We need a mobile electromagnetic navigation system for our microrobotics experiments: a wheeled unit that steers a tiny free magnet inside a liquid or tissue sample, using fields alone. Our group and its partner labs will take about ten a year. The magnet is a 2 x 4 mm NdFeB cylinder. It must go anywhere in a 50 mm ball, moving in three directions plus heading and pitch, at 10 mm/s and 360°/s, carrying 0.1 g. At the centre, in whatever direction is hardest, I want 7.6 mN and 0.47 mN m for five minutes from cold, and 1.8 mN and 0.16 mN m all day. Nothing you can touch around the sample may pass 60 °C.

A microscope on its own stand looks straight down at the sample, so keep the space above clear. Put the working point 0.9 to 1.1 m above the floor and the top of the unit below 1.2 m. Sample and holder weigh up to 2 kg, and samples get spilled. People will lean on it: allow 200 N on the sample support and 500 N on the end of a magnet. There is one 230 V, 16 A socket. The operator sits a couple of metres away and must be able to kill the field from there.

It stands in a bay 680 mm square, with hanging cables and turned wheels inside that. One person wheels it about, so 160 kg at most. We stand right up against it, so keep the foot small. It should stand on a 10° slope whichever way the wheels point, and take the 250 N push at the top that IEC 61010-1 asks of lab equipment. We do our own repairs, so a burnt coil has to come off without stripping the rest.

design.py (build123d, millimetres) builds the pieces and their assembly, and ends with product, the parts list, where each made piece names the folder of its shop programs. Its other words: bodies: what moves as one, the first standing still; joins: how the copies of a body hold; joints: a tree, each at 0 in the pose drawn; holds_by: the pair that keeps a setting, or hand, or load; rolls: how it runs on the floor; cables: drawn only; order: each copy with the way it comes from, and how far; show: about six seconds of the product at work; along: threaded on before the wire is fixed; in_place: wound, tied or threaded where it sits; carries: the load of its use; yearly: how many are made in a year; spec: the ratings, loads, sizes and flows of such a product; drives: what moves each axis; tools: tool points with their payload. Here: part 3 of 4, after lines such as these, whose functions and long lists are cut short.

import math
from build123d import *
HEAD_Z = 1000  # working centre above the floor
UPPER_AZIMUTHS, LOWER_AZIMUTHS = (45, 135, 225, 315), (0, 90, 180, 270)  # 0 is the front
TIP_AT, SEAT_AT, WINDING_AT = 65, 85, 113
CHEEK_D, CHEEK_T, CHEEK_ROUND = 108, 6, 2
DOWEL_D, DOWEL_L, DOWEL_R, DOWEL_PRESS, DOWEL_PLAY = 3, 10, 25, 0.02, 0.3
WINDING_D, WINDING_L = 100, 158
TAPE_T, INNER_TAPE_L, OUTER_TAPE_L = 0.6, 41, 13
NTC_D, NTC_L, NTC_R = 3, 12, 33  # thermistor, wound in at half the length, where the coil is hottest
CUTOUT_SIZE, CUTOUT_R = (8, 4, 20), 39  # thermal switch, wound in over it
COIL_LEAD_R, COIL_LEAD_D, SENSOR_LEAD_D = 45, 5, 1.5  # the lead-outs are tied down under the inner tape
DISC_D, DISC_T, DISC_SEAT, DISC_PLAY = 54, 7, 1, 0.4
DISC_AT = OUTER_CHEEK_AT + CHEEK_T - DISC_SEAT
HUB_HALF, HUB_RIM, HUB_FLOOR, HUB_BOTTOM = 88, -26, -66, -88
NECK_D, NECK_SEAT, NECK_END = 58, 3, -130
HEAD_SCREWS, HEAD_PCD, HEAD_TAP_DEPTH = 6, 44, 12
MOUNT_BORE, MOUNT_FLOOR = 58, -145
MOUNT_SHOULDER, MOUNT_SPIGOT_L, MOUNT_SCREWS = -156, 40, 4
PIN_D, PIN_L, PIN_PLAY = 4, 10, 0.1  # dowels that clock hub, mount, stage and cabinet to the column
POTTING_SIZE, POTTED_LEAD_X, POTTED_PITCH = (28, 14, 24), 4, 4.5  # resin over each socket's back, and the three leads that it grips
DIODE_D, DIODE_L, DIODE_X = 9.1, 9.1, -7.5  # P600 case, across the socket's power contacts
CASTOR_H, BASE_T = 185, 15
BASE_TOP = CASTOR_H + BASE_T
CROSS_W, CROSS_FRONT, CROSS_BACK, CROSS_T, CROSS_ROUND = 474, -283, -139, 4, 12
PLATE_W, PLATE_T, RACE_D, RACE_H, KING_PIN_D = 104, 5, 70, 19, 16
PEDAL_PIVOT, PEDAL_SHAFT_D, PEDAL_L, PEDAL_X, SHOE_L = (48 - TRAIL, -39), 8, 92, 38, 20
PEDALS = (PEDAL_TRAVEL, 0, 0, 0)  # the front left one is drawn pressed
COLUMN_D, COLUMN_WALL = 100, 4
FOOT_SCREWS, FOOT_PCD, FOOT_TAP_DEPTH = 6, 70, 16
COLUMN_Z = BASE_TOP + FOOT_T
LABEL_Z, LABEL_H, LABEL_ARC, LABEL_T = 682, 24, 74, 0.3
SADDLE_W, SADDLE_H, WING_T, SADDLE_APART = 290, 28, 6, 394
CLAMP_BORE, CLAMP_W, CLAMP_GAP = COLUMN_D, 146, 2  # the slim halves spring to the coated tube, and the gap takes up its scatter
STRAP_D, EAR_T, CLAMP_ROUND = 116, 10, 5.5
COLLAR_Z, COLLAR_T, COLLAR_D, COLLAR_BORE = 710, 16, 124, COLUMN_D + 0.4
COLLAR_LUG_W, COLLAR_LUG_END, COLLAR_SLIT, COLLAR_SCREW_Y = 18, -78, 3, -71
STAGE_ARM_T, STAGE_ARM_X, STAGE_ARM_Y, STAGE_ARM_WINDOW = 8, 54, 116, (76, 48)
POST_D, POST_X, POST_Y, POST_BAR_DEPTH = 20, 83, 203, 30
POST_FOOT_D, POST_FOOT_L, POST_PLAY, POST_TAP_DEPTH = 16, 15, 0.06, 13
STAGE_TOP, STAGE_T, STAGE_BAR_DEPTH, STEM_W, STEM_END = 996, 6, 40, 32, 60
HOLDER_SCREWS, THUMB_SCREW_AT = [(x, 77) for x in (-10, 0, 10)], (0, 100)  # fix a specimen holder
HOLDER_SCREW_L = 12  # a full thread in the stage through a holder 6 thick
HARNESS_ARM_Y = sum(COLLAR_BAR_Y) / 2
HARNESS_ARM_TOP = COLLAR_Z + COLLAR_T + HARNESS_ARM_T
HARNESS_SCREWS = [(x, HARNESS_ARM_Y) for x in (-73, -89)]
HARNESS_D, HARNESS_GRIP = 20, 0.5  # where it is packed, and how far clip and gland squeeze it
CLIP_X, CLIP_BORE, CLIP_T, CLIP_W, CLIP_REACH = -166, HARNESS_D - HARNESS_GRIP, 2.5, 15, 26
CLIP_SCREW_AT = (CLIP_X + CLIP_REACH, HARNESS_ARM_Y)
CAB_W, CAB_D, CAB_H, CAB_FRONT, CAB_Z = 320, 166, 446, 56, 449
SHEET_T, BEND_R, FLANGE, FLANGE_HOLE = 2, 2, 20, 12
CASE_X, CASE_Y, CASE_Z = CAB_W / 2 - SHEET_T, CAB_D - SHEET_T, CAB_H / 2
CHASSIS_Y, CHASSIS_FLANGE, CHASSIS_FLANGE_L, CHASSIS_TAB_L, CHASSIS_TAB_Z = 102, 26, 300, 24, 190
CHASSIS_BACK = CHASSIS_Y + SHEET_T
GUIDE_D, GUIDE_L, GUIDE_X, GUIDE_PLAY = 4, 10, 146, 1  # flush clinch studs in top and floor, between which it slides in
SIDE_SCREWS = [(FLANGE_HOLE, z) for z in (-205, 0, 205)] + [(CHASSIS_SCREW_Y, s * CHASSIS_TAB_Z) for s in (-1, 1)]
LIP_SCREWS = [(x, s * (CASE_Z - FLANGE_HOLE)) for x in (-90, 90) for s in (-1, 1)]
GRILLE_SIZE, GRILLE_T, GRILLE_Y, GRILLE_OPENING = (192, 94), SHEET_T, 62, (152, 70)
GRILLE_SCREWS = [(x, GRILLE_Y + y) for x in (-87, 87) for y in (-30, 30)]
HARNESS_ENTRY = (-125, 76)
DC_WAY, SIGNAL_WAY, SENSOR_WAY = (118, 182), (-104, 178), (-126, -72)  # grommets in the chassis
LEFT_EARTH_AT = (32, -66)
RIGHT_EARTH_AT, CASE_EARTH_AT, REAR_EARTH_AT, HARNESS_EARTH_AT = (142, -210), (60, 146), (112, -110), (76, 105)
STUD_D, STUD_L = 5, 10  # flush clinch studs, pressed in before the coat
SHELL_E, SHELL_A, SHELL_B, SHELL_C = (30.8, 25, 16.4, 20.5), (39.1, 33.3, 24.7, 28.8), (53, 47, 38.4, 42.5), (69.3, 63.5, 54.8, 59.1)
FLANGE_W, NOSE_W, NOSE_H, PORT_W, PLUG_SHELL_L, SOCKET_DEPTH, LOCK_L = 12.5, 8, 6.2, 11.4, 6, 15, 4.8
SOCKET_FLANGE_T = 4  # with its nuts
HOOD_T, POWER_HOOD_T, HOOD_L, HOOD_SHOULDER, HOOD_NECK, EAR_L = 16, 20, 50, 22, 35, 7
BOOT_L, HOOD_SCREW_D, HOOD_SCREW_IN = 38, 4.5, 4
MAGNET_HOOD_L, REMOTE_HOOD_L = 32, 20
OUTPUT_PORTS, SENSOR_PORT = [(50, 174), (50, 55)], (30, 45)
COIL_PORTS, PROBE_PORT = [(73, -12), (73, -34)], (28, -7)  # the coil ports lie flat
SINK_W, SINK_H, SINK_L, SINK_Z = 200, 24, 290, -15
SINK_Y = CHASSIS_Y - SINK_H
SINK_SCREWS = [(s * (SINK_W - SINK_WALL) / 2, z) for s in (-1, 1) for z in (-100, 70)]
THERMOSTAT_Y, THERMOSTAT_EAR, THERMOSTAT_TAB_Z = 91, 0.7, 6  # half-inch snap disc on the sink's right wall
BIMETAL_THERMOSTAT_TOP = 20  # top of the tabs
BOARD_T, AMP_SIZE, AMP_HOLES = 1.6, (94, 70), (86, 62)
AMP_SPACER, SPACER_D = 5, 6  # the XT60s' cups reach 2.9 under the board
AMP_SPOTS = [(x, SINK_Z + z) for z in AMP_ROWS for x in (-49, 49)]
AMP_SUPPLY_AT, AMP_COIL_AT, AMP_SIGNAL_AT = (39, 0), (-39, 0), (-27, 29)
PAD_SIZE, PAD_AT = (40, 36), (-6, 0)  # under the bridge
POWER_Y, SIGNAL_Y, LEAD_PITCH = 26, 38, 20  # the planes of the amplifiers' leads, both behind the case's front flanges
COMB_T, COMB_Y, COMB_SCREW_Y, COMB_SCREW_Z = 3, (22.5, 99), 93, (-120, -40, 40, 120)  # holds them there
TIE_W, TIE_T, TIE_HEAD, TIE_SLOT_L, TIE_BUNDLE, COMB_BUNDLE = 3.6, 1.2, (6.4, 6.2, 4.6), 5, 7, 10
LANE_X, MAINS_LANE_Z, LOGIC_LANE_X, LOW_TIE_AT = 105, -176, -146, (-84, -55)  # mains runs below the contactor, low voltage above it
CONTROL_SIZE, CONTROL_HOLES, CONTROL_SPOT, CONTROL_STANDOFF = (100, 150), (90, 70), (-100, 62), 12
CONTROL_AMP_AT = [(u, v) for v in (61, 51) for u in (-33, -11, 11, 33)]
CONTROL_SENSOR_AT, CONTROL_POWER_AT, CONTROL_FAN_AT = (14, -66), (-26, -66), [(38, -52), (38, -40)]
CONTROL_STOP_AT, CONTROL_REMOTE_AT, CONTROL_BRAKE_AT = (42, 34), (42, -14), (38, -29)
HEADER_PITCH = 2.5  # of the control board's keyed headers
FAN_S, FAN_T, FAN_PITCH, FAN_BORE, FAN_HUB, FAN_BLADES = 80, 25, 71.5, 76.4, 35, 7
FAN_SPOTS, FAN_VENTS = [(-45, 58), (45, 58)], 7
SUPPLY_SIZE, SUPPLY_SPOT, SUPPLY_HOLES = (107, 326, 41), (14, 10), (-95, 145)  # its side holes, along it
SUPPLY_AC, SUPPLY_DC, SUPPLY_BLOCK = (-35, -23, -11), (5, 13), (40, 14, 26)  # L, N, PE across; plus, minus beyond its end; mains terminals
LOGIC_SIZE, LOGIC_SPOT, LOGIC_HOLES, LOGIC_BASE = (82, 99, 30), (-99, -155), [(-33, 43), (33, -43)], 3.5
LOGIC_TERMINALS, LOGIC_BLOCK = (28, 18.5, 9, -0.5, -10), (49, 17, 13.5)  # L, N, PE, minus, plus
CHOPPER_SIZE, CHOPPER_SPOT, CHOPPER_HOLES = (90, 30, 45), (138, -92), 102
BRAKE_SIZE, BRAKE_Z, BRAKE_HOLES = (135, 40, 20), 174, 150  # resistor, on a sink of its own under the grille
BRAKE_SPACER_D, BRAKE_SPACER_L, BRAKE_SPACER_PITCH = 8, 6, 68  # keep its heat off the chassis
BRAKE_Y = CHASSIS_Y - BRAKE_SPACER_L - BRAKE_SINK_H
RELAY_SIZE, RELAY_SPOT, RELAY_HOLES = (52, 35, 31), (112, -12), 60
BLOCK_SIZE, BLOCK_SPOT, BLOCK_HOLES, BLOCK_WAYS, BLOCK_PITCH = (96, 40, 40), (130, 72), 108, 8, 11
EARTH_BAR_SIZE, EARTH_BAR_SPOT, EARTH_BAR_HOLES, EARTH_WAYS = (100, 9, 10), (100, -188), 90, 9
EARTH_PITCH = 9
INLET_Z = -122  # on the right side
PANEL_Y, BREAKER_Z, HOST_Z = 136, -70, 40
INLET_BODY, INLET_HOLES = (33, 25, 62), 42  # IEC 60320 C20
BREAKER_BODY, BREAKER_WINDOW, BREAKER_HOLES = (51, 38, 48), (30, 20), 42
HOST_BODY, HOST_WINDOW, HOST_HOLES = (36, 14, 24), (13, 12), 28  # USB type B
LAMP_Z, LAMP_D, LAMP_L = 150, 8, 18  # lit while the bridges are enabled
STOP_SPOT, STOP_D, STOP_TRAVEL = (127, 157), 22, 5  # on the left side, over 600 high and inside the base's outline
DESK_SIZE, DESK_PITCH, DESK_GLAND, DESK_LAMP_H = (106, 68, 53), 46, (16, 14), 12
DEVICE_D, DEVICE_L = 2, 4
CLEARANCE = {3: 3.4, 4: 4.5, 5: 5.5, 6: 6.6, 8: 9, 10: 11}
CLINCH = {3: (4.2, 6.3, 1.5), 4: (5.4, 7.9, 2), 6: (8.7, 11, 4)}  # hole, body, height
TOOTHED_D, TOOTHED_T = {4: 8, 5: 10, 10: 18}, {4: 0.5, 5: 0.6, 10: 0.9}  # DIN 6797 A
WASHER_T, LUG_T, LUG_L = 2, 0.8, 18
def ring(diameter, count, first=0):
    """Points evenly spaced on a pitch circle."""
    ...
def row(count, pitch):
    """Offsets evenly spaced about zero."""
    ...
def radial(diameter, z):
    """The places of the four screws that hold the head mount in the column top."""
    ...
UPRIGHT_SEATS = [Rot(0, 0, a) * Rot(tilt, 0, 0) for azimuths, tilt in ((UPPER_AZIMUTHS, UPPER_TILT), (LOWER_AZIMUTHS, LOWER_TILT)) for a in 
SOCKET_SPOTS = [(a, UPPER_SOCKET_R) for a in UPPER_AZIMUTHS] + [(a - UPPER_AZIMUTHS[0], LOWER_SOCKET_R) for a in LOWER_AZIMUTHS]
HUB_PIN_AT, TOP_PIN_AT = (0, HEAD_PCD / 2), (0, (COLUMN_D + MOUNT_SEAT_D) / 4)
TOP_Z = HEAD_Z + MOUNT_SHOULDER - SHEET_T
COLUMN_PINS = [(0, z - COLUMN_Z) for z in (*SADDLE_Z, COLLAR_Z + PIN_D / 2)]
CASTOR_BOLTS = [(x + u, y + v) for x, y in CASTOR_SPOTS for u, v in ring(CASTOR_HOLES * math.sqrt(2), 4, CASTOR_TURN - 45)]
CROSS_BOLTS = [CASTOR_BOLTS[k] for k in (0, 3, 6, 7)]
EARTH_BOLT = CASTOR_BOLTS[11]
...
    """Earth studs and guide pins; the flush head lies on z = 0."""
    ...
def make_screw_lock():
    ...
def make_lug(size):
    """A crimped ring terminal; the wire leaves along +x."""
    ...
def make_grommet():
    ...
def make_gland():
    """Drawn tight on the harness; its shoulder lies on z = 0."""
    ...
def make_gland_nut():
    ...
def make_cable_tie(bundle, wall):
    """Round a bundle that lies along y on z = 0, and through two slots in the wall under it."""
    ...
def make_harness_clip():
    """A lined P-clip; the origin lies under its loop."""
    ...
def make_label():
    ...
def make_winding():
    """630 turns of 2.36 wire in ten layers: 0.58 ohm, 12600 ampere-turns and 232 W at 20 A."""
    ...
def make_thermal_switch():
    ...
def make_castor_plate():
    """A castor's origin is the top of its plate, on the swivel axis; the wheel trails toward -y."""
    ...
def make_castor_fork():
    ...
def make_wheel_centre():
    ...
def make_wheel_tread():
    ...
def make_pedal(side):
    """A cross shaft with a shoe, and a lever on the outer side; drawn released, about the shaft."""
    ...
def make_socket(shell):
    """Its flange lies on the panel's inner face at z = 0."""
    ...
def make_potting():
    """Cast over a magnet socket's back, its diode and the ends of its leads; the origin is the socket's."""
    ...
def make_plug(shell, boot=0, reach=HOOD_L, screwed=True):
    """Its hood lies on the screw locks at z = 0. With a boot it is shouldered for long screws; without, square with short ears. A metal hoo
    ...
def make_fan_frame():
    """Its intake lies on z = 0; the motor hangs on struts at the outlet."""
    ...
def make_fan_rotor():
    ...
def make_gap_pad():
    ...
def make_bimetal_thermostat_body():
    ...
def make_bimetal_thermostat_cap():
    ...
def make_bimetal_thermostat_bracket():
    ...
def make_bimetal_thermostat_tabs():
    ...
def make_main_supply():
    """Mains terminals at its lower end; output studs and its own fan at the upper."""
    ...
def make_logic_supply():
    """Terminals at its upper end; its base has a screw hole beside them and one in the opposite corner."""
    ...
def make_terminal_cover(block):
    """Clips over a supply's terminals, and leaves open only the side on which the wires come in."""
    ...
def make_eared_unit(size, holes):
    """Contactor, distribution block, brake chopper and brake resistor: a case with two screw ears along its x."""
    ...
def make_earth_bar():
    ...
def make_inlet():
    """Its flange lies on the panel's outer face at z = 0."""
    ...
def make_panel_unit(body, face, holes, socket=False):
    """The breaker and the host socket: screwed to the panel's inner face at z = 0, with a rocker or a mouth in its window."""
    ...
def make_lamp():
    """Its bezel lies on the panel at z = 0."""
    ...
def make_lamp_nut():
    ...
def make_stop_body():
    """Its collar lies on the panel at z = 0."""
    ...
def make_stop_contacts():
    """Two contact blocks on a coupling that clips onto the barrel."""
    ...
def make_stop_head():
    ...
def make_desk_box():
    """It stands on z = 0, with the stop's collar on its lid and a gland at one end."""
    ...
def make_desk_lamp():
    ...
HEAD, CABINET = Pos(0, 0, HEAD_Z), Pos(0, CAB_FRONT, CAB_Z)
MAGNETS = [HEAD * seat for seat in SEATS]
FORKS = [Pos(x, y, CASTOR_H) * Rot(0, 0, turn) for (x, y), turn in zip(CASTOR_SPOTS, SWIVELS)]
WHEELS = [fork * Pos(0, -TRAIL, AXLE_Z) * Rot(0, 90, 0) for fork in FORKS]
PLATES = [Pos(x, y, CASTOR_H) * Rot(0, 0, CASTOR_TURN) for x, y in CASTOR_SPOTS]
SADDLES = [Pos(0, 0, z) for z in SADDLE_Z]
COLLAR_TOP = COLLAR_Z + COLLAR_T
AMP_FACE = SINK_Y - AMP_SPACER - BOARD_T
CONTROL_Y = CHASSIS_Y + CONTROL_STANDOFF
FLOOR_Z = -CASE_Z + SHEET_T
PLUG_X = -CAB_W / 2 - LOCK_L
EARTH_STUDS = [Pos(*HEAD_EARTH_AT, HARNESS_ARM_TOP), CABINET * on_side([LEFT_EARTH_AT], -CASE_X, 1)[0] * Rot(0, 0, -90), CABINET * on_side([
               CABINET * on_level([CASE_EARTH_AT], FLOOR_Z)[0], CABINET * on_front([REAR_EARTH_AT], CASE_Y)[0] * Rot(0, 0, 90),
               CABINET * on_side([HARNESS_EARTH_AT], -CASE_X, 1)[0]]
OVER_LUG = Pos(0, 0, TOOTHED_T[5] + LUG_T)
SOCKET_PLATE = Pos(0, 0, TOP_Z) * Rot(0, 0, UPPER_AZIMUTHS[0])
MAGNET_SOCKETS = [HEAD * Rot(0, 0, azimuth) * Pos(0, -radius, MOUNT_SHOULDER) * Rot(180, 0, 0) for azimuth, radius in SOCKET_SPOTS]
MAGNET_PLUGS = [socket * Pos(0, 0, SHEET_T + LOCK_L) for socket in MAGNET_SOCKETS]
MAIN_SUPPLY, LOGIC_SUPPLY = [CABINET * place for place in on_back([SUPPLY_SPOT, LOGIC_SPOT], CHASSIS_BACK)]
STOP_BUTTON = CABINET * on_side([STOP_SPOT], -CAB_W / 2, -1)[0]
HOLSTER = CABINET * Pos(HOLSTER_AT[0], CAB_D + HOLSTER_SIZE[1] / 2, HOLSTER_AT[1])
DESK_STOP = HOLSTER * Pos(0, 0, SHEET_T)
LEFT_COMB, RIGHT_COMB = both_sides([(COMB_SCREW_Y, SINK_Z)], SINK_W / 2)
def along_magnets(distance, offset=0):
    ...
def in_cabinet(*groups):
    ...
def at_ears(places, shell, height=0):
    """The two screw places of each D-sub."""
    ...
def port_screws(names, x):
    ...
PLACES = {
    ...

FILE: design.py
    "End disc": [HEAD * seat * Pos(0, 0, DISC_AT) for seat in UPRIGHT_SEATS],
    "End washer": along_magnets(DISC_AT + DISC_T),
    "End screw": along_magnets(DISC_AT + DISC_T + WASHER_T),
    "Head mount": [HEAD],
    "Head screw": on_level(ring(HEAD_PCD, HEAD_SCREWS), HEAD_Z + MOUNT_FLOOR, -1),
    "Mount screw": radial(COLUMN_D, HEAD_Z + MOUNT_SCREW_Z),
    "Mount pin": on_level([HUB_PIN_AT], HEAD_Z + HUB_BOTTOM + NECK_SEAT - PIN_L / 2) + on_level([TOP_PIN_AT], HEAD_Z + MOUNT_SHOULDER + PIN_L / 2, -1),
    "Socket plate": [SOCKET_PLATE],
    "Magnet socket": MAGNET_SOCKETS,
    "Coil diode": [socket * Pos(DIODE_X, 0, -SOCKET_DEPTH - DIODE_L) for socket in MAGNET_SOCKETS],
    "Socket potting": MAGNET_SOCKETS,
    "Magnet screw lock": at_ears(MAGNET_SOCKETS, SHELL_A, SHEET_T),
    "Magnet plug": MAGNET_PLUGS,
    "Magnet plug screw": at_ears(MAGNET_PLUGS, SHELL_A, EAR_L),
    "Steered magnet": [HEAD * Rot(0, 90, 0) * Pos(0, 0, -DEVICE_L / 2)],

    "Base plate": [Pos(0, 0, CASTOR_H)],
    "Ballast": [Pos(0, 0, BALLAST_Z)],
    "Ballast pin": on_level(BALLAST_PINS, CASTOR_H - PIN_L / 2),
    "Cross plate": [Pos(0, 0, BASE_TOP)],
    "Front castor plate": PLATES[:2], "Front castor fork": FORKS[:2], "Front wheel": WHEELS[:2], "Front tread": WHEELS[:2],
    "Rear castor plate": PLATES[2:], "Rear castor fork": FORKS[2:], "Rear wheel": WHEELS[2:], "Rear tread": WHEELS[2:],
    "Left pedal": [FORKS[k] * Pos(0, *PEDAL_PIVOT) * Rot(PEDALS[k], 0, 0) for k in (0, 2)],
    "Right pedal": [FORKS[k] * Pos(0, *PEDAL_PIVOT) * Rot(PEDALS[k], 0, 0) for k in (1, 3)],
    "Castor bolt": on_level(PLAIN_BOLTS, BASE_TOP) + on_level([EARTH_BOLT], BASE_TOP + TOOTHED_T[10] + LUG_T),
    "Cross plate bolt": on_level(CROSS_BOLTS, BASE_TOP + CROSS_T),
    "Castor nut": on_level(CASTOR_BOLTS, CASTOR_H - PLATE_T, -1),
    "Base toothed washer": [Pos(*EARTH_BOLT, BASE_TOP)],
    "Base earth lug": [Pos(*EARTH_BOLT, BASE_TOP + TOOTHED_T[10]) * Rot(0, 0, -45)],
    "Column foot": [Pos(0, 0, BASE_TOP)],
    "Column": [Pos(0, 0, COLUMN_Z)],
    "Column top": [Pos(0, 0, TOP_Z)],

    "Column pin": [Pos(0, 0, COLUMN_Z) * place for place in on_back(COLUMN_PINS, (COLUMN_D - PIN_L) / 2)],
    "Foot screw": on_level(ring(FOOT_PCD, FOOT_SCREWS), BALLAST_Z, -1),
    "Rating label": [Pos(0, 0, LABEL_Z) * Rot(0, 0, -LABEL_ARC / 2)],
    "Saddle": SADDLES,
    "Strap": SADDLES,
    "Strap screw": [saddle * place for saddle in SADDLES for place in on_front(STRAP_SCREWS, -CLAMP_GAP / 2 - EAR_T)],
    "Wing screw": in_cabinet(on_front(WING_SCREWS, -WING_T)),

    "Stage collar": [Pos(0, 0, COLLAR_Z)],
    "Collar screw": on_side([(COLLAR_SCREW_Y, COLLAR_Z + COLLAR_T / 2)], COLLAR_LUG_W / 2, 1),
    "Collar nut": on_side([(COLLAR_SCREW_Y, COLLAR_Z + COLLAR_T / 2)], -COLLAR_LUG_W / 2, -1),
    "Stage arm": [Pos(0, 0, COLLAR_Z - STAGE_ARM_T)],
    "Post bar": [Pos(0, POST_Y, COLLAR_Z)],
    "Stage arm screw": on_level(STAGE_ARM_SCREWS, COLLAR_TOP),
    "Post": on_level([(x, POST_Y) for x in row(2, 2 * POST_X)], COLLAR_TOP),
    "Post screw": on_front([(x, COLLAR_Z + COLLAR_T / 2) for x in row(2, 2 * POST_X)], POST_Y - (POST_FOOT_D - POST_PLAY) / 2 - 8),
    "Stage": [Pos(0, 0, STAGE_TOP - STAGE_T)],
    "Stage screw": on_level([(x, POST_Y) for x in row(2, 2 * POST_X)], STAGE_TOP),
    "Holder screw": on_level(HOLDER_SCREWS, STAGE_TOP),
    "Thumb screw": on_level([THUMB_SCREW_AT], STAGE_TOP),
    "Harness arm": [Pos(0, 0, COLLAR_TOP)],
    "Harness arm screw": on_level(HARNESS_SCREWS, HARNESS_ARM_TOP),
    "Harness clip": [Pos(CLIP_X, HARNESS_ARM_Y, HARNESS_ARM_TOP)],
    "Clip screw": on_level([CLIP_SCREW_AT], HARNESS_ARM_TOP + 2),
    "Head earth screw": [EARTH_STUDS[0] * OVER_LUG],
    "Toothed washer": EARTH_STUDS,
    "Earth lug": [*[stud * Pos(0, 0, TOOTHED_T[5]) for stud in EARTH_STUDS], CABINET * on_side([LEFT_EARTH_AT], -CAB_W / 2, -1)[0] * Rot(0, 0, 180)],

    "Case": [CABINET], "Left side": [CABINET], "Right side": [CABINET], "Chassis": [CABINET],
    "Rear cover": in_cabinet(on_front([(0, 0)], CAB_D)),
    "Grille": in_cabinet(on_level([(0, GRILLE_Y)], CASE_Z)),
    "Wing nut insert": in_cabinet(on_back(WING_SCREWS, SHEET_T)),
    "Case clinch nut": in_cabinet(both_sides(SIDE_SCREWS[:3], CASE_X - SHEET_T, -1), on_front(LIP_SCREWS, CASE_Y - SHEET_T),
                                  on_level(GRILLE_SCREWS, CASE_Z - SHEET_T, -1), on_level(FAN_SCREWS, -CASE_Z, -1)),
    "Side clinch nut": in_cabinet(on_front(REAR_SCREWS[len(LIP_SCREWS):], CASE_Y - SHEET_T)),
    "Chassis clinch nut": in_cabinet(both_sides(SIDE_SCREWS[3:], CASE_X - SHEET_T, -1), on_level(CHASSIS_SCREWS, CASE_Z - 2 * SHEET_T, -1),
                                     on_front(RELAY_SCREWS + BRACKET_SCREWS + EARTH_BAR_SCREWS, CHASSIS_Y), on_back(BLOCK_SCREWS + CHOPPER_SCREWS, CHASSIS_BACK)),
    "Logic clinch nut": in_cabinet(on_front(LOGIC_SCREWS, CHASSIS_Y)),
    "Inlet nut": [place * Rot(0, 0, 30) for place in in_cabinet(on_side(INLET_SCREWS, CASE_X, -1))],
    "Side screw": in_cabinet(both_sides(SIDE_SCREWS, CAB_W / 2)),
    "Rear screw": in_cabinet(on_back(REAR_SCREWS, CAB_D)),
    "Chassis screw": in_cabinet(on_level(CHASSIS_SCREWS, CASE_Z)),
    "Grille screw": in_cabinet(on_level(GRILLE_SCREWS, CASE_Z + GRILLE_T)),
    "Guide pin": [place * Rot(180, 0, 0) for place in in_cabinet(GUIDES)],
    "Harness gland": in_cabinet(on_level([HARNESS_ENTRY], CASE_Z)),
    "Gland nut": in_cabinet(on_level([HARNESS_ENTRY], CASE_Z - SHEET_T, -1)),
    "Grommet": in_cabinet(on_front([DC_WAY, SIGNAL_WAY, SENSOR_WAY], CHASSIS_Y)),
    "Cable tie": in_cabinet(CHASSIS_TIES),
    "Fan frame": in_cabinet(on_level(FAN_SPOTS, FLOOR_Z)),
    "Fan rotor": in_cabinet(on_level(FAN_SPOTS, FLOOR_Z)),
    "Fan screw": in_cabinet(on_level(FAN_SCREWS, FLOOR_Z + FAN_T)),
    "Fan shroud": [CABINET * Pos(0, 0, FLOOR_Z)],
    "Shroud clinch nut": in_cabinet(on_level(SHROUD_SCREWS, FLOOR_Z + SHEET_T)),
    "Shroud screw": in_cabinet(on_level(SHROUD_SCREWS, -CASE_Z, -1)),
    "Heat sink": [CABINET * Pos(0, SINK_Y, SINK_Z)],
    "Sink insulator": in_cabinet(on_front([(0, SINK_Z)], SINK_Y)),
    **{f"Thermostat {part}": in_cabinet(on_side([(THERMOSTAT_Y, SINK_Z)], SINK_W / 2, 1)) for part in THERMOSTAT_PARTS},
    "Thermostat screw": in_cabinet(on_side(THERMOSTAT_SCREWS, SINK_W / 2 + THERMOSTAT_EAR, 1)),
    "Lead comb": in_cabinet([LEFT_COMB * Rot(0, 0, 180), RIGHT_COMB]),
    "Comb screw": in_cabinet(both_sides(COMB_SCREWS, SINK_W / 2 + COMB_T)),
    "Comb tie": [place * Rot(0, 0, 90) for place in in_cabinet(on_side([(SIGNAL_Y, SINK_Z + z) for z in COMB_TIE_Z], -SINK_W / 2 - COMB_T, -1))],
    "Heat sink screw": in_cabinet(on_back(SINK_SCREWS, CHASSIS_BACK)),
    "Amplifier spacer": in_cabinet(on_front(AMP_SCREWS, SINK_Y)),
    "Thermal pad": in_cabinet(on_front([(x + PAD_AT[0], z + PAD_AT[1]) for x, z in AMP_SPOTS], SINK_Y)),
    "Amplifier board": in_cabinet(on_front(AMP_SPOTS, SINK_Y - AMP_SPACER)),
    "Amplifier screw": in_cabinet(on_front(AMP_SCREWS, AMP_FACE)),
    "Control standoff": in_cabinet(on_back(CONTROL_SCREWS, CHASSIS_Y)),
    "Control board": in_cabinet(on_back([CONTROL_SPOT], CONTROL_Y)),
    "Control screw": in_cabinet(on_back(CONTROL_SCREWS, CONTROL_Y + BOARD_T)),
    "Main supply": [MAIN_SUPPLY],
    "Main terminal cover": [MAIN_SUPPLY * Pos(SUPPLY_BLOCK_AT)],
    "Supply bracket": [MAIN_SUPPLY * Pos(side * SUPPLY_SIZE[0] / 2, v) * Rot(0, 0, turn) for side, turn in ((-1, 180), (1, 0)) for v in SUPPLY_HOLES],
    "Main supply screw": [MAIN_SUPPLY * place * Pos(0, 0, SHEET_T) for place in SUPPLY_TAPS],
    "Bracket screw": in_cabinet(on_back(BRACKET_SCREWS, CHASSIS_BACK + SHEET_T)),
    "Logic supply": [LOGIC_SUPPLY],
    "Logic terminal cover": [LOGIC_SUPPLY * Pos(LOGIC_BLOCK_AT)],
    "Logic supply screw": in_cabinet(on_back(LOGIC_SCREWS, CHASSIS_BACK + LOGIC_BASE)),
    "Brake chopper": [CABINET * on_front([CHOPPER_SPOT], CHASSIS_Y)[0] * Rot(0, 0, 90)],
    "Brake sink": [CABINET * Pos(0, BRAKE_Y, BRAKE_Z)],
    "Brake sink spacer": in_cabinet(on_front(BRAKE_SINK_SCREWS, CHASSIS_Y)),
    "Brake sink screw": in_cabinet(on_back(BRAKE_SINK_SCREWS, CHASSIS_BACK)),
    "Brake resistor": in_cabinet(on_front([(0, BRAKE_Z)], BRAKE_Y)),
    "Brake resistor screw": in_cabinet(on_front(BRAKE_SCREWS, BRAKE_Y - 2)),
    "Contactor": in_cabinet(on_back([RELAY_SPOT], CHASSIS_BACK)),
    "Distribution block": [CABINET * on_front([BLOCK_SPOT], CHASSIS_Y)[0] * Rot(0, 0, 90)],
    "Ear screw": in_cabinet(on_back(RELAY_SCREWS, CHASSIS_BACK + 2), on_front(BLOCK_SCREWS + CHOPPER_SCREWS, CHASSIS_Y - 2)),
    "Earth bar": in_cabinet(on_back([EARTH_BAR_SPOT], CHASSIS_BACK)),
    "Earth bar toothed washer": in_cabinet(on_back(EARTH_BAR_SCREWS, CHASSIS_BACK + EARTH_BAR_SIZE[2])),
    "Earth bar screw": in_cabinet(on_back(EARTH_BAR_SCREWS, CHASSIS_BACK + EARTH_BAR_SIZE[2] + TOOTHED_T[4])),
    "Mains inlet": in_cabinet(on_side([(PANEL_Y, INLET_Z)], CAB_W / 2, 1)),
    "Inlet screw": in_cabinet(on_side(INLET_SCREWS, CAB_W / 2 + 2, 1)),
    "Breaker": in_cabinet(on_side([(PANEL_Y, BREAKER_Z)], CASE_X, 1)),
    "Host socket": in_cabinet(on_side([(PANEL_Y, HOST_Z)], CASE_X, 1)),
    "Panel screw": in_cabinet(on_side(PANEL_SCREWS, CAB_W / 2, 1)),
    "Field lamp": in_cabinet(on_side([(PANEL_Y, LAMP_Z)], CAB_W / 2, 1)),
    "Field lamp nut": in_cabinet(on_side([(PANEL_Y, LAMP_Z)], CASE_X, -1)),
    "Stop button body": [STOP_BUTTON], "Stop button head": [STOP_BUTTON], "Stop button contacts": [STOP_BUTTON],
    "Stop button nut": in_cabinet(on_side([STOP_SPOT], -CASE_X, 1)),
    "Holster": [HOLSTER],
    "Holster clinch nut": in_cabinet(on_front(HOLSTER_SCREWS, CASE_Y)),
    "Holster screw": in_cabinet(on_back(HOLSTER_SCREWS, CAB_D + SHEET_T)),
    "Desk stop box": [DESK_STOP],
    "Desk stop head": [DESK_STOP * Pos(-DESK_PITCH / 2, 0, DESK_SIZE[2])],
    "Desk lamp": [DESK_STOP * Pos(DESK_PITCH / 2, 0, DESK_SIZE[2])],
    "Side earth screw": in_cabinet(on_side([LEFT_EARTH_AT], -CAB_W / 2 - LUG_T, -1)),
    "Earth stud": [stud * Pos(0, 0, -SHEET_T) for stud in EARTH_STUDS[2:]],
    "Earth nut": [stud * OVER_LUG for stud in EARTH_STUDS[1:]],
    **{f"{name} {part}": in_cabinet(ports(name, x)) for name in PORTS for part, x in (("socket", -CASE_X), ("plug", PLUG_X))},
    "Screw lock": port_screws(PORTS, -CAB_W / 2),
    "Plug screw": port_screws(("Output", "Remote"), PLUG_X - EAR_L),
    "Head plug screw": port_screws(("Head",), PLUG_X - HOOD_SHOULDER),
    "Jack screw": port_screws(("Sensor", "Probe"), PLUG_X - HOOD_SHOULDER),
}


def copies(name, piece):
    return [place * piece for place in PLACES[name]]


if __name__ == "__main__":
    castor_plate, wheel, tread, clinch_nut = make_castor_plate(), make_wheel_centre(), make_wheel_tread(), make_clinch_nut(4)
    assembly = Compound(children=[
        *copies("Base plate", make_base_plate()),  # Base plate
        *copies("Ballast", make_ballast()),  # Ballast
        *copies("Ballast pin", make_pin(PIN_D, PIN_L)),  # Ballast pin
        *copies("Cross plate", make_cross_plate()),  # Cross plate
        *copies("Front castor plate", castor_plate),  # Front castor plate
        *copies("Front castor fork", make_castor_fork()),  # Front castor fork
        *copies("Front wheel", wheel),  # Front wheel
        *copies("Front tread", tread),  # Front tread
        *copies("Left pedal", make_pedal(-1)),  # Left pedal
        *copies("Right pedal", make_pedal(1)),  # Right pedal
        *copies("Rear castor plate", castor_plate),  # Rear castor plate
        *copies("Rear castor fork", make_castor_fork()),  # Rear castor fork
        *copies("Rear wheel", wheel),  # Rear wheel
        *copies("Rear tread", tread),  # Rear tread
        *copies("Castor bolt", make_cap_screw(10, 35)),  # Castor bolt
        *copies("Cross plate bolt", make_low_head_bolt()),  # Cross plate bolt
        *copies("Castor nut", make_nut(10, locking=True)),  # Castor nut
        *copies("Base toothed washer", make_toothed_washer(10)),  # Base toothed washer
        *copies("Base earth lug", make_lug(10)),  # Base earth lug
        *copies("Column foot", make_column_foot()),  # Column foot
        *copies("Column", make_column()),  # Column
        *copies("Column top", make_column_top()),  # Column top
        *copies("Column pin", make_pin(PIN_D, PIN_L)),  # Column pin
        *copies("Foot screw", make_cap_screw(8, 65)),  # Foot screw
        *copies("Rating label", make_label()),  # Rating label
        *copies("Saddle", make_saddle()),  # Saddle
        *copies("Strap", make_strap()),  # Strap
        *copies("Strap screw", make_cap_screw(5, 25)),  # Strap screw
        *copies("Wing screw", make_cap_screw(6, 12)),  # Wing screw
        *copies("Hub", make_hub()),  # Hub
        *copies("Head mount", make_head_mount()),  # Head mount
        *copies("Head screw", make_cap_screw(6, 70)),  # Head screw
        *copies("Mount screw", make_button_screw(6, 20)),  # Mount screw
        *copies("Mount pin", make_pin(PIN_D, PIN_L)),  # Mount pin
        *copies("Socket plate", make_socket_plate()),  # Socket plate
        *copies("Magnet socket", make_socket(SHELL_A)),  # Magnet socket
        *copies("Coil diode", make_pin(DIODE_D, DIODE_L)),  # Coil diode
        *copies("Socket potting", make_potting()),  # Socket potting
        *copies("Magnet screw lock", make_screw_lock()),  # Magnet screw lock
        *copies("Magnet plug", make_plug(SHELL_A, reach=MAGNET_HOOD_L, screwed=False)),  # Magnet plug
        *copies("Magnet plug screw", make_cap_screw(3, 10)),  # Magnet plug screw
        *copies("Core", make_core()),  # Core
        *copies("Dowel", make_pin(DOWEL_D, DOWEL_L)),  # Dowel
        *copies("Inner cheek", make_inner_cheek()),  # Inner cheek
        *copies("Former", make_former()),  # Former
        *copies("Coil winding", make_winding()),  # Coil winding
        *copies("Thermistor", make_pin(NTC_D, NTC_L)),  # Thermistor
        *copies("Thermal switch", make_thermal_switch()),  # Thermal switch
        *copies("Inner tape", make_sleeve(WINDING_D + 2 * TAPE_T, WINDING_D, INNER_TAPE_L)),  # Inner tape
        *copies("Outer tape", make_sleeve(WINDING_D + 2 * TAPE_T, WINDING_D, OUTER_TAPE_L)),  # Outer tape
        *copies("Outer cheek", make_outer_cheek()),  # Outer cheek
        *copies("End disc", make_end_disc()),  # End disc
        *copies("End washer", make_sleeve(20, 10.5, WASHER_T)),  # End washer
        *copies("End screw", make_cap_screw(10, 25)),  # End screw
        *copies("Steered magnet", make_pin(DEVICE_D, DEVICE_L)),  # Steered magnet
        *copies("Stage collar", make_stage_collar()),  # Stage collar
        *copies("Collar screw", make_cap_screw(5, 25)),  # Collar screw
        *copies("Collar nut", make_nut(5, locking=True)),  # Collar nut
        *copies("Stage arm", make_stage_arm()),  # Stage arm
        *copies("Post bar", make_post_bar()),  # Post bar
        *copies("Stage arm screw", make_cap_screw(6, 25)),  # Stage arm screw
        *copies("Post", make_post()),  # Post
        *copies("Post screw", make_cap_screw(5, 8)),  # Post screw
        *copies("Stage", make_stage()),  # Stage
        *copies("Stage screw", make_button_screw(6, 16)),  # Stage screw
        *copies("Holder screw", make_button_screw(4, HOLDER_SCREW_L)),  # Holder screw
        *copies("Thumb screw", make_thumb_screw()),  # Thumb screw
        *copies("Harness arm", make_harness_arm()),  # Harness arm
        *copies("Harness arm screw", make_cap_screw(5, 16)),  # Harness arm screw
        *copies("Harness clip", make_harness_clip()),  # Harness clip
        *copies("Clip screw", make_button_screw(6, 10)),  # Clip screw
        *copies("Head earth screw", make_cap_screw(5, 8)),  # Head earth screw
        *copies("Toothed washer", make_toothed_washer(5)),  # Toothed washer
        *copies("Earth lug", make_lug(5)),  # Earth lug
        *copies("Case", make_case()),  # Case
        *copies("Left side", make_left_side()),  # Left side
        *copies("Right side", make_right_side()),  # Right side
        *copies("Rear cover", make_rear_cover()),  # Rear cover
        *copies("Chassis", make_chassis()),  # Chassis
        *copies("Grille", make_grille()),  # Grille
        *copies("Wing nut insert", make_clinch_nut(6)),  # Wing nut insert
        *copies("Case clinch nut", clinch_nut),  # Case clinch nut
        *copies("Side clinch nut", clinch_nut),  # Side clinch nut
        *copies("Chassis clinch nut", clinch_nut),  # Chassis clinch nut
        *copies("Logic clinch nut", make_clinch_nut(3)),  # Logic clinch nut
        *copies("Side screw", make_cap_screw(4, 8)),  # Side screw
        *copies("Rear screw", make_button_screw(4, 8)),  # Rear screw
        *copies("Chassis screw", make_button_screw(4, 8)),  # Chassis screw
        *copies("Grille screw", make_button_screw(4, 8)),  # Grille screw
        *copies("Guide pin", make_stud(GUIDE_D, GUIDE_L)),  # Guide pin
        *copies("Harness gland", make_gland()),  # Harness gland
        *copies("Gland nut", make_gland_nut()),  # Gland nut
        *copies("Grommet", make_grommet()),  # Grommet
        *copies("Cable tie", make_cable_tie(TIE_BUNDLE, SHEET_T)),  # Cable tie
        *copies("Fan frame", make_fan_frame()),  # Fan frame
        *copies("Fan rotor", make_fan_rotor()),  # Fan rotor
        *copies("Fan screw", make_cap_screw(4, 30)),  # Fan screw
        *copies("Fan shroud", make_fan_shroud()),  # Fan shroud
        *copies("Shroud clinch nut", clinch_nut),  # Shroud clinch nut
        *copies("Shroud screw", make_button_screw(4, 8)),  # Shroud screw
        *copies("Heat sink", make_heat_sink()),  # Heat sink
        *copies("Sink insulator", make_sink_insulator()),  # Sink insulator
        *copies("Thermostat body", make_bimetal_thermostat_body()),  # Thermostat body
        *copies("Thermostat cap", make_bimetal_thermostat_cap()),  # Thermostat cap
        *copies("Thermostat bracket", make_bimetal_thermostat_bracket()),  # Thermostat bracket
        *copies("Thermostat tabs", make_bimetal_thermostat_tabs()),  # Thermostat tabs
        *copies("Thermostat screw", make_cap_screw(3, 6)),  # Thermostat screw
        *copies("Lead comb", make_lead_comb()),  # Lead comb
        *copies("Comb screw", make_button_screw(4, 10)),  # Comb screw
        *copies("Comb tie", make_cable_tie(COMB_BUNDLE, COMB_T)),  # Comb tie
        *copies("Heat sink screw", make_cap_screw(4, 10)),  # Heat sink screw
        *copies("Amplifier spacer", make_sleeve(SPACER_D, 3.2, AMP_SPACER)),  # Amplifier spacer
        *copies("Thermal pad", make_gap_pad()),  # Thermal pad
        *copies("Amplifier board", make_amplifier_board()),  # Amplifier board
        *copies("Amplifier screw", make_cap_screw(3, 12)),  # Amplifier screw
        *copies("Control standoff", make_sleeve(CLINCH[3][0], 3, CONTROL_STANDOFF)),  # Control standoff
        *copies("Control board", make_control_board()),  # Control board
        *copies("Control screw", make_cap_screw(3, 6)),  # Control screw
        *copies("Main supply", make_main_supply()),  # Main supply
        *copies("Main terminal cover", make_terminal_cover(SUPPLY_BLOCK)),  # Main terminal cover
        *copies("Supply bracket", make_supply_bracket()),  # Supply bracket
        *copies("Main supply screw", make_button_screw(4, 6)),  # Main supply screw
        *copies("Bracket screw", make_cap_screw(4, 6)),  # Bracket screw
        *copies("Logic supply", make_logic_supply()),  # Logic supply
        *copies("Logic terminal cover", make_terminal_cover(LOGIC_BLOCK)),  # Logic terminal cover
        *copies("Logic supply screw", make_cap_screw(3, 8)),  # Logic supply screw
        *copies("Brake chopper", make_eared_unit(CHOPPER_SIZE, CHOPPER_HOLES)),  # Brake chopper
        *copies("Brake sink", make_brake_sink()),  # Brake sink
        *copies("Brake sink spacer", make_sleeve(BRAKE_SPACER_D, CLEARANCE[4], BRAKE_SPACER_L)),  # Brake sink spacer
        *copies("Brake sink screw", make_cap_screw(4, 16)),  # Brake sink screw
        *copies("Brake resistor", make_eared_unit(BRAKE_SIZE, BRAKE_HOLES)),  # Brake resistor
        *copies("Brake resistor screw", make_cap_screw(4, 10)),  # Brake resistor screw
        *copies("Contactor", make_eared_unit(RELAY_SIZE, RELAY_HOLES)),  # Contactor
        *copies("Distribution block", make_eared_unit(BLOCK_SIZE, BLOCK_HOLES)),  # Distribution block
        *copies("Ear screw", make_cap_screw(4, 6)),  # Ear screw
        *copies("Earth bar", make_earth_bar()),  # Earth bar
        *copies("Earth bar toothed washer", make_toothed_washer(4)),  # Earth bar toothed washer
        *copies("Earth bar screw", make_cap_screw(4, 16)),  # Earth bar screw
        *copies("Mains inlet", make_inlet()),  # Mains inlet
        *copies("Inlet screw", make_button_screw(3, 10)),  # Inlet screw
        *copies("Inlet nut", make_nut(3, locking=True)),  # Inlet nut
        *copies("Breaker", make_panel_unit(BREAKER_BODY, BREAKER_WINDOW, BREAKER_HOLES)),  # Breaker
        *copies("Host socket", make_panel_unit(HOST_BODY, HOST_WINDOW, HOST_HOLES, socket=True)),  # Host socket
        *copies("Panel screw", make_button_screw(3, 6)),  # Panel screw
        *copies("Field lamp", make_lamp()),  # Field lamp
        *copies("Field lamp nut", make_lamp_nut()),  # Field lamp nut
        *copies("Stop button body", make_stop_body()),  # Stop button body
        *copies("Stop button head", make_stop_head()),  # Stop button head
        *copies("Stop button contacts", make_stop_contacts()),  # Stop button contacts
        *copies("Stop button nut", make_sleeve(29, STOP_D, 6)),  # Stop button nut
        *copies("Holster", make_holster()),  # Holster
        *copies("Holster clinch nut", clinch_nut),  # Holster clinch nut
        *copies("Holster screw", make_button_screw(4, 8)),  # Holster screw
        *copies("Desk stop box", make_desk_box()),  # Desk stop box
        *copies("Desk stop head", make_stop_head()),  # Desk stop head
        *copies("Desk lamp", make_desk_lamp()),  # Desk lamp
        *copies("Side earth screw", make_cap_screw(5, 10)),  # Side earth screw
        *copies("Earth stud", make_stud(STUD_D, STUD_L)),  # Earth stud
        *copies("Earth nut", make_nut(5)),  # Earth nut
        *copies("Output socket", make_socket(SHELL_C)),  # Output socket
        *copies("Output plug", make_plug(SHELL_C)),  # Output plug
        *copies("Sensor socket", make_socket(SHELL_B)),  # Sensor socket
        *copies("Sensor plug", make_plug(SHELL_B, boot=15, screwed=False)),  # Sensor plug
        *copies("Head socket", make_socket(SHELL_C)),  # Head socket

        *copies("Head plug", make_plug(SHELL_C, boot=17, reach=BOOT_L)),  # Head plug
        *copies("Probe socket", make_socket(SHELL_A)),  # Probe socket
        *copies("Probe plug", make_plug(SHELL_A, boot=13, reach=BOOT_L)),  # Probe plug
        *copies("Remote socket", make_socket(SHELL_E)),  # Remote socket
        *copies("Remote plug", make_plug(SHELL_E, reach=REMOTE_HOOD_L, screwed=False)),  # Remote plug
        *copies("Screw lock", make_screw_lock()),  # Screw lock
        *copies("Plug screw", make_cap_screw(3, 10)),  # Plug screw
        *copies("Head plug screw", make_cap_screw(3, 25)),  # Head plug screw
        *copies("Jack screw", make_jack_screw()),  # Jack screw
    ])


# ---------------------------------------------------------------- wiring

BEND = 3.4  # bend radius in cable diameters
MAINS_D, DC_D, BOND_D, SIGNAL_D, PAIR_D = 3, 7, 6, 3, 2.5
LINK_D, SLEEVE_D, SENSOR_LINK_D, DESK_LEAD_D = 9, 14, 7, 6
PALE, PINK, GREY, EARTH = "#d9d4cf plastic", "#dbb5b0 plastic", "#8f8d88 rubber", "yellow and green plastic"
BROWN, BLUE_WIRE, RED, BLACK, DARK = "#6b4226 plastic", "#2050b0 plastic", "#b02020 plastic", "black plastic", "#4a4846 rubber"
SOCKET_X, TURN_X = -CASE_X + SOCKET_DEPTH, -120
WIRING_Y = 153  # the free plane behind the mains parts


def spot(place, *offset):
    return (place * Pos(*offset)).position


def cab(x, y, z):
    return spot(CABINET, x, y, z)


def cable(d, finish, *through):
    """A cable through (point, direction) pairs."""
    return {"d": d, "finish": finish, "through": [["frame", list(point), list(Vector(way).normalized())] for point, way in through]}


def lead(d, finish, *corners):
    """A cable from corner to corner, rounded at each."""
    ways = [(b - a).normalized() for a, b in zip(corners, corners[1:])]
    through = [(corners[0], ways[0])]
    for corner, before, after in zip(corners[1:], ways, ways[1:]):
        cut = BEND * d * math.tan(math.radians(before.get_angle(after)) / 2)
        through += [(corner - before * cut, before), (corner + after * cut, after)]
    return cable(d, finish, *through, (corners[-1], ways[-1]))


def inner_lead(d, finish, *corners):
    return lead(d, finish, *[cab(*corner) for corner in corners])


def tied(strand, *spots):
    """The corners, from (x, z), of one of the four strands that the ties hold to the chassis's back."""
    u, v = ring(TIE_BUNDLE - MAINS_D, 4, 45)[strand]
    return [(x + u, CHASSIS_BACK + TIE_BUNDLE / 2 + v, z - u) for x, z in spots]


def round_column(azimuth, radius, z):
    return spot(HEAD * Rot(0, 0, azimuth), 0, -radius, z)


# The harness: from beside the column out to the left, back through its clip, and down through its gland into the cabinet.
CLIP_Z = HARNESS_ARM_TOP + CLIP_T + CLIP_BORE / 2 + 0.2
HARNESS = [Vector(-104, -18, 776), Vector(CLIP_X + 8, -22, 724), Vector(CLIP_X, 32, CLIP_Z), Vector(CLIP_X, 104, CLIP_Z), cab(*HARNESS_ENTRY, CASE_Z + 52), cab(*HARNESS_ENTRY, CASE_Z - 40)]
HARNESS_SPREAD = (1.6, 1.6, 1, 1, 1, 1)  # it hangs loose before the clip


def in_harness(u, v):
    """The corners of the strand that lies at (u, v) in the harness's section."""
    ways = [(b - a).normalized() for a, b in zip(HARNESS, HARNESS[1:])]
    across, corners = Vector(0, 1, 0), []
    for corner, spread, before, after in zip(HARNESS, HARNESS_SPREAD, [ways[0], *ways], [*ways, ways[-1]]):
        way = (before + after).normalized()
        across = (across - before * across.dot(before)).normalized()
        offset = (across * u + before.cross(across) * v) * spread
        corners.append(corner + offset - before * offset.dot(way) / before.dot(way))
        across -= way * 2 * across.dot(way)
    return corners


def magnet_leads():
    """Each magnet's three pairs leave by the notch in its inner cheek and end in the potting of its own socket."""
    leads = []
    for k, (magnet, socket, (azimuth, _)) in enumerate(zip(MAGNETS, MAGNET_SOCKETS, SOCKET_SPOTS)):
        upper, middle, flat = k < len(UPPER_AZIMUTHS), WINDING_AT + WINDING_L / 2, WINDING_AT - COIL_LEAD_D / 2
        pairs = ((COIL_LEAD_D, COIL_LEAD_R, WINDING_AT, 0), (SENSOR_LEAD_D, NTC_R, middle - NTC_L / 2, -1), (SENSOR_LEAD_D, CUTOUT_R, middle - CUTOUT_SIZE[2] / 2, 1))
        for d, radius, start, side in pairs:
            if side:
                out = [(0, -radius, start), (0, -radius, 102 + 2 * side), (2.5 * side, -60, 98)]
            else:
                out = [(0, -radius, start), (0, -radius, 95)] if upper else [(0, -radius, flat), (0, -CHEEK_D / 2, flat)]
            x = POTTED_LEAD_X + side * POTTED_PITCH
            drop = [round_column(azimuth, 92, -96) + (spot(socket, x, 0, 0) - socket.position)] if upper else []
            ends = [spot(socket, x, 0, -z) for z in (SOCKET_FLANGE_T + POTTING_SIZE[2] + 7, SOCKET_DEPTH)]
            leads.append(lead(d, BLACK, *[spot(magnet, *corner) for corner in out], *drop, *ends))
    return leads


def harness_lead(k, d, finish, offset, strand, pin):
    """From the plug of magnet k, round the column and along the harness to a socket's pin."""
    gap = {45: 45, 135: -225, 225: -135}.get(SOCKET_SPOTS[k][0], -45)  # counted toward the harness on the left
    shift = Vector(0, 0, strand[1] / 2)
    corners = [spot(MAGNET_PLUGS[k], offset, 0, MAGNET_HOOD_L + run) for run in (0, 20)]
    if gap in (45, -225):
        step = -45 if gap > 0 else 45
        corners += [round_column(gap + step, 66 + strand[0] / 2, -222) + shift, round_column(gap + 2 * step, 76 + strand[0] / 2, -230) + shift]
    harness = in_harness(*strand)
    (y, z), last = pin, harness[-1]
    return lead(d, finish, *corners, *harness[:-1], Vector(last.X, last.Y, CAB_Z + z + 70), cab(TURN_X, y, z), cab(SOCKET_X, y, z))


def harness_leads():
    leads = []
    for k, (outer, inner) in enumerate(zip(ring(HARNESS_D - COIL_LEAD_D, 8), ring(8, 8, 22.5))):
        y, z = COIL_PORTS[k // 4]
        leads += [harness_lead(k, COIL_LEAD_D, PINK if k % 3 == 1 else PALE, -3, outer, (y + row(4, 12)[k % 4], z)),
                  harness_lead(k, SIGNAL_D, PALE, 3, inner, (PROBE_PORT[0], PROBE_PORT[1] + row(8, SIGNAL_D)[k]))]
    return leads


def control(at, y=CONTROL_Y + BOARD_T):
    """Above a header of the control board."""
    return CONTROL_SPOT[0] - at[0], y, CONTROL_SPOT[1] + at[1]


def amplifier_leads():
    """The supply leads leave by the right comb and the coil leads by the left; the signal leads come down the left comb, behind them."""
    leads = []
    for k, ((x, z), (u, v)) in enumerate(zip(AMP_SPOTS, ring(10, 8))):
        def amp(at, y=AMP_FACE):
            return x + at[0], y, z + at[1]
        way = BLOCK_SPOT[1] - row(BLOCK_WAYS, BLOCK_PITCH)[k]
        port_y, port_z = OUTPUT_PORTS[k // 4]
        pin = port_z - row(4, 12)[k % 4]
        supply_z, coil_z = (z + LEAD_PITCH, z) if x < 0 else (z, z - LEAD_PITCH)
        lane_x, lane_y = (108, POWER_Y) if k < 2 else (111 + 5 * k, POWER_Y + 3.5 * (k - 2))
        down_x, down_y = 1 - SINK_W / 2 - COMB_T - SIGNAL_D * (k // 2), SIGNAL_Y + (2 if x < 0 else -2)
        leads += [inner_lead(COIL_LEAD_D, RED, amp(AMP_SUPPLY_AT), amp(AMP_SUPPLY_AT, POWER_Y), *[(30, POWER_Y, supply_z)] * (x < 0), (lane_x, POWER_Y, supply_z),
                             (BLOCK_SPOT[0], lane_y, way), (BLOCK_SPOT[0], CHASSIS_Y - BLOCK_SIZE[2], way)),
                  inner_lead(COIL_LEAD_D, PALE, amp(AMP_COIL_AT), amp(AMP_COIL_AT, POWER_Y), *[(-30, POWER_Y, coil_z)] * (x > 0), (TURN_X - 3, POWER_Y, coil_z),
                             (TURN_X - 5, port_y, pin), (SOCKET_X, port_y, pin)),
                  inner_lead(SIGNAL_D, GREY, control(CONTROL_AMP_AT[k]), control(CONTROL_AMP_AT[k], 141 + k), (SIGNAL_WAY[0] + u, 141 + k, SIGNAL_WAY[1] + v),
                             (SIGNAL_WAY[0] + u, down_y, SIGNAL_WAY[1] + v), (down_x, down_y, SINK_Z + SINK_L / 2 + 10), (down_x, down_y, z + AMP_SIGNAL_AT[1]),
                             amp(AMP_SIGNAL_AT, down_y), amp(AMP_SIGNAL_AT))]
    return leads


def supply_leads():
    inlet_x, breaker_x = CAB_W / 2 - INLET_BODY[2], CASE_X - BREAKER_BODY[2]
    relay_y, bar_y = CHASSIS_BACK + RELAY_SIZE[2], CHASSIS_BACK + EARTH_BAR_SIZE[2]
    ac_z, dc_z = SUPPLY_SPOT[1] - SUPPLY_SIZE[1] / 2 - SUPPLY_BLOCK[1], SUPPLY_SPOT[1] + SUPPLY_SIZE[1] / 2
    ac_y, logic_y, logic_z = CHASSIS_BACK + SUPPLY_SIZE[2] / 2, CHASSIS_BACK + LOGIC_BLOCK[2], LOGIC_SPOT[1] + LOGIC_SIZE[1] / 2
    main = [[(SUPPLY_SPOT[0] - u, ac_y, ac_z - drop) for drop in (12 + 4 * (k % 2), 0)] for k, u in enumerate(SUPPLY_AC)]
    logic = [[(LOGIC_SPOT[0] - u, logic_y, logic_z + rise) for rise in (12, 0)] for u in LOGIC_TERMINALS]
    bar = [[(EARTH_BAR_SPOT[0] + u, y, EARTH_BAR_SPOT[1]) for y in (bar_y, WIRING_Y - 3 + k)] for k, u in enumerate(row(EARTH_WAYS, EARTH_PITCH))]
    turn, round_logic = (LANE_X, MAINS_LANE_Z), [(-35, MAINS_LANE_Z), (-55, -210), (LOGIC_LANE_X, -210), (LOGIC_LANE_X, logic_z + 12)]
    under_bar = [[bar[k][0], (bar[k][0][0], 130, EARTH_BAR_SPOT[1]), (45, 118 + strand * PAIR_D, -200), *tied(strand, (10, MAINS_LANE_Z))] for strand, k in enumerate((2, 8))]
    leads = []
    for k, colour in enumerate((BROWN, BLUE_WIRE)):  # live, neutral
        pole_y, turn_x, relay_x, over_y = PANEL_Y - 12 + 14 * k, 80 - 5 * k, RELAY_SPOT[0] - 14 + 12 * k, WIRING_Y + 1 + MAINS_D * k
        power, drop = (CONTROL_POWER_AT[0] + row(2, HEADER_PITCH)[k], CONTROL_POWER_AT[1]), tied(k, (LANE_X, -42))[0]  # 12 V: minus on pin 1, plus on pin 2
        leads += [inner_lead(MAINS_D, colour, (inlet_x, PANEL_Y, INLET_Z + 9 - 9 * k), (turn_x, PANEL_Y, INLET_Z + 9 - 9 * k), (turn_x, pole_y, BREAKER_Z - 16), (breaker_x, pole_y, BREAKER_Z - 16)),
                  inner_lead(MAINS_D, colour, (breaker_x, pole_y, BREAKER_Z + 16), (turn_x, pole_y, BREAKER_Z + 16), (turn_x, over_y, RELAY_SPOT[1] - 14),
                             (relay_x, over_y, RELAY_SPOT[1] + 8), (relay_x, relay_y, RELAY_SPOT[1] + 8)),
                  inner_lead(MAINS_D, colour, (relay_x, relay_y, RELAY_SPOT[1] - 8), (relay_x, relay_y + 12, RELAY_SPOT[1] - 8), (drop[0], relay_y + 12, drop[2]), drop,
                             *tied(k, turn, (72, MAINS_LANE_Z)), *main[k]),
                  inner_lead(PAIR_D, colour, (breaker_x, pole_y, BREAKER_Z + 11), (94, pole_y, BREAKER_Z + 11), *tied(2 + k, (LANE_X, -90), turn, *round_logic), *logic[k]),
                  inner_lead(DC_D, (RED, BLACK)[k], (SUPPLY_SPOT[0] + 45, 130, dc_z + SUPPLY_DC[k]), (DC_WAY[0], 130, dc_z + SUPPLY_DC[k]), (DC_WAY[0], 80 - 10 * k, dc_z + SUPPLY_DC[k]),
                             (DC_WAY[0], 80 - 10 * k, BLOCK_SPOT[1] + BLOCK_SIZE[0] / 2)),
                  inner_lead(PAIR_D, (BLACK, RED)[k], *logic[3 + k][::-1], *tied(1 - k, *[(LOW_TIE_AT[0], LOW_TIE_AT[1] + z) for z in (-14, 12)]), control(power, WIRING_Y - 14 * k), control(power))]
    head_lug, inner_lug, right_lug, case_lug, rear_lug, harness_lug, outer_lug = [[spot(place, LUG_L + run, 0, 2) for run in (0, 16)] for place in PLACES["Earth lug"]]
    base_lug = [spot(PLACES["Base earth lug"][0], LUG_L + run, 0, 2) for run in (12, 0)]
    core = in_harness(0, 0)
    slack = [(REAR_EARTH_AT[0] + u, WIRING_Y + 6, REAR_EARTH_AT[1] + v) for u, v in ((0, 60), (22, 60), (22, -50))]  # lets the rear cover come away
    return leads + [
        inner_lead(MAINS_D, EARTH, (inlet_x, PANEL_Y, INLET_Z - 9), (84, PANEL_Y, INLET_Z - 9), (bar[0][0][0], PANEL_Y, EARTH_BAR_SPOT[1]), bar[0][0]),
        inner_lead(MAINS_D, EARTH, *bar[1], (main[2][0][0], WIRING_Y - 1, main[2][0][2]), *main[2]),
        inner_lead(PAIR_D, EARTH, *under_bar[0], *tied(0, *round_logic), *logic[2]),
        inner_lead(BOND_D, EARTH, (SUPPLY_SPOT[0] + 45, 137, dc_z + SUPPLY_DC[1]), (bar[3][0][0], 145, dc_z + SUPPLY_DC[1]), (bar[3][0][0], 145, EARTH_BAR_SPOT[1]), bar[3][0]),
        inner_lead(PAIR_D, EARTH, *under_bar[1], *tied(1, (-48, MAINS_LANE_Z)), (-50, logic_y + 14, logic_z + 12), *logic[3]),
        lead(MAINS_D, EARTH, *[cab(*corner) for corner in (*bar[6], (SENSOR_WAY[0] - 8, WIRING_Y + 3, SENSOR_WAY[1]), (SENSOR_WAY[0] - 8, 90, SENSOR_WAY[1]))], *inner_lug[::-1]),
        lead(MAINS_D, EARTH, case_lug[0], Vector(bar[4][0][0], case_lug[0].Y, case_lug[0].Z), cab(bar[4][0][0], CASE_EARTH_AT[1], EARTH_BAR_SPOT[1]), cab(*bar[4][0])),
        lead(MAINS_D, EARTH, rear_lug[0], *[cab(*corner) for corner in slack], cab(*bar[5][1]), cab(*bar[5][0])),
        lead(MAINS_D, EARTH, *right_lug, cab(bar[7][0][0], RIGHT_EARTH_AT[0], EARTH_BAR_SPOT[1]), cab(*bar[7][0])),
        lead(MAINS_D, EARTH, *head_lug, core[-2], core[-1], *harness_lug[::-1]),
        lead(MAINS_D, EARTH, outer_lug[0], Vector(outer_lug[1].X, outer_lug[1].Y, BASE_TOP + 50), *base_lug)]


def brake_leads():
    """Distribution block to chopper, chopper to resistor, and the resistor's thermal switch and the sink's thermostat to the control board."""
    (x, z), end_x, end_y = CHOPPER_SPOT, BRAKE_SIZE[0] / 2, BRAKE_Y - BRAKE_SIZE[2] / 2
    y, side_x, block_y, chopper_top = CHASSIS_Y - CHOPPER_SIZE[2] + 16, x + 9, CHASSIS_Y - BLOCK_SIZE[2] - 8, z + CHOPPER_SIZE[0] / 2
    leads = [inner_lead(DC_D, RED, (x, y, BLOCK_SPOT[1] - BLOCK_SIZE[0] / 2), (x, y, chopper_top)),
             inner_lead(COIL_LEAD_D, BLACK, (end_x, end_y, BRAKE_Z - 12), (95, end_y, BRAKE_Z - 12), (side_x, block_y, BRAKE_Z - 12), (side_x, block_y, 10),
                        (side_x, y - 9, chopper_top + 15), (side_x, y - 9, chopper_top))]

    def to_control(k, way_x, way_y, way_z):
        over_y, pins = WIRING_Y + PAIR_D * k, (CONTROL_BRAKE_AT[0] + row(2, 5)[k], CONTROL_BRAKE_AT[1])
        return [(way_x, way_y, way_z), (way_x, 125, way_z), *tied(1 - k, (LANE_X, 155), (LANE_X, 135)), (LANE_X - 5, over_y, 135), control(pins, over_y), control(pins)]

    leads.append(inner_lead(PAIR_D, GREY, (end_x, end_y, BRAKE_Z + 12), (100, end_y, BRAKE_Z + 12), *to_control(0, 110, 60, 175)))
    for side in (-1, 1):
        tab, beside = (SINK_W / 2 + BIMETAL_THERMOSTAT_TOP - 3, THERMOSTAT_Y, SINK_Z + side * THERMOSTAT_TAB_Z), -side * SENSOR_LEAD_D / math.sqrt(8)
        route = [(128, 84, 6), (107, 84, 6), (107, 84, 140), *to_control(1, 113, 88, 171)]
        leads.append(inner_lead(SENSOR_LEAD_D, GREY, tab, (128 + beside, *tab[1:]), *[[v + beside for v in corner] for corner in route]))
    return leads
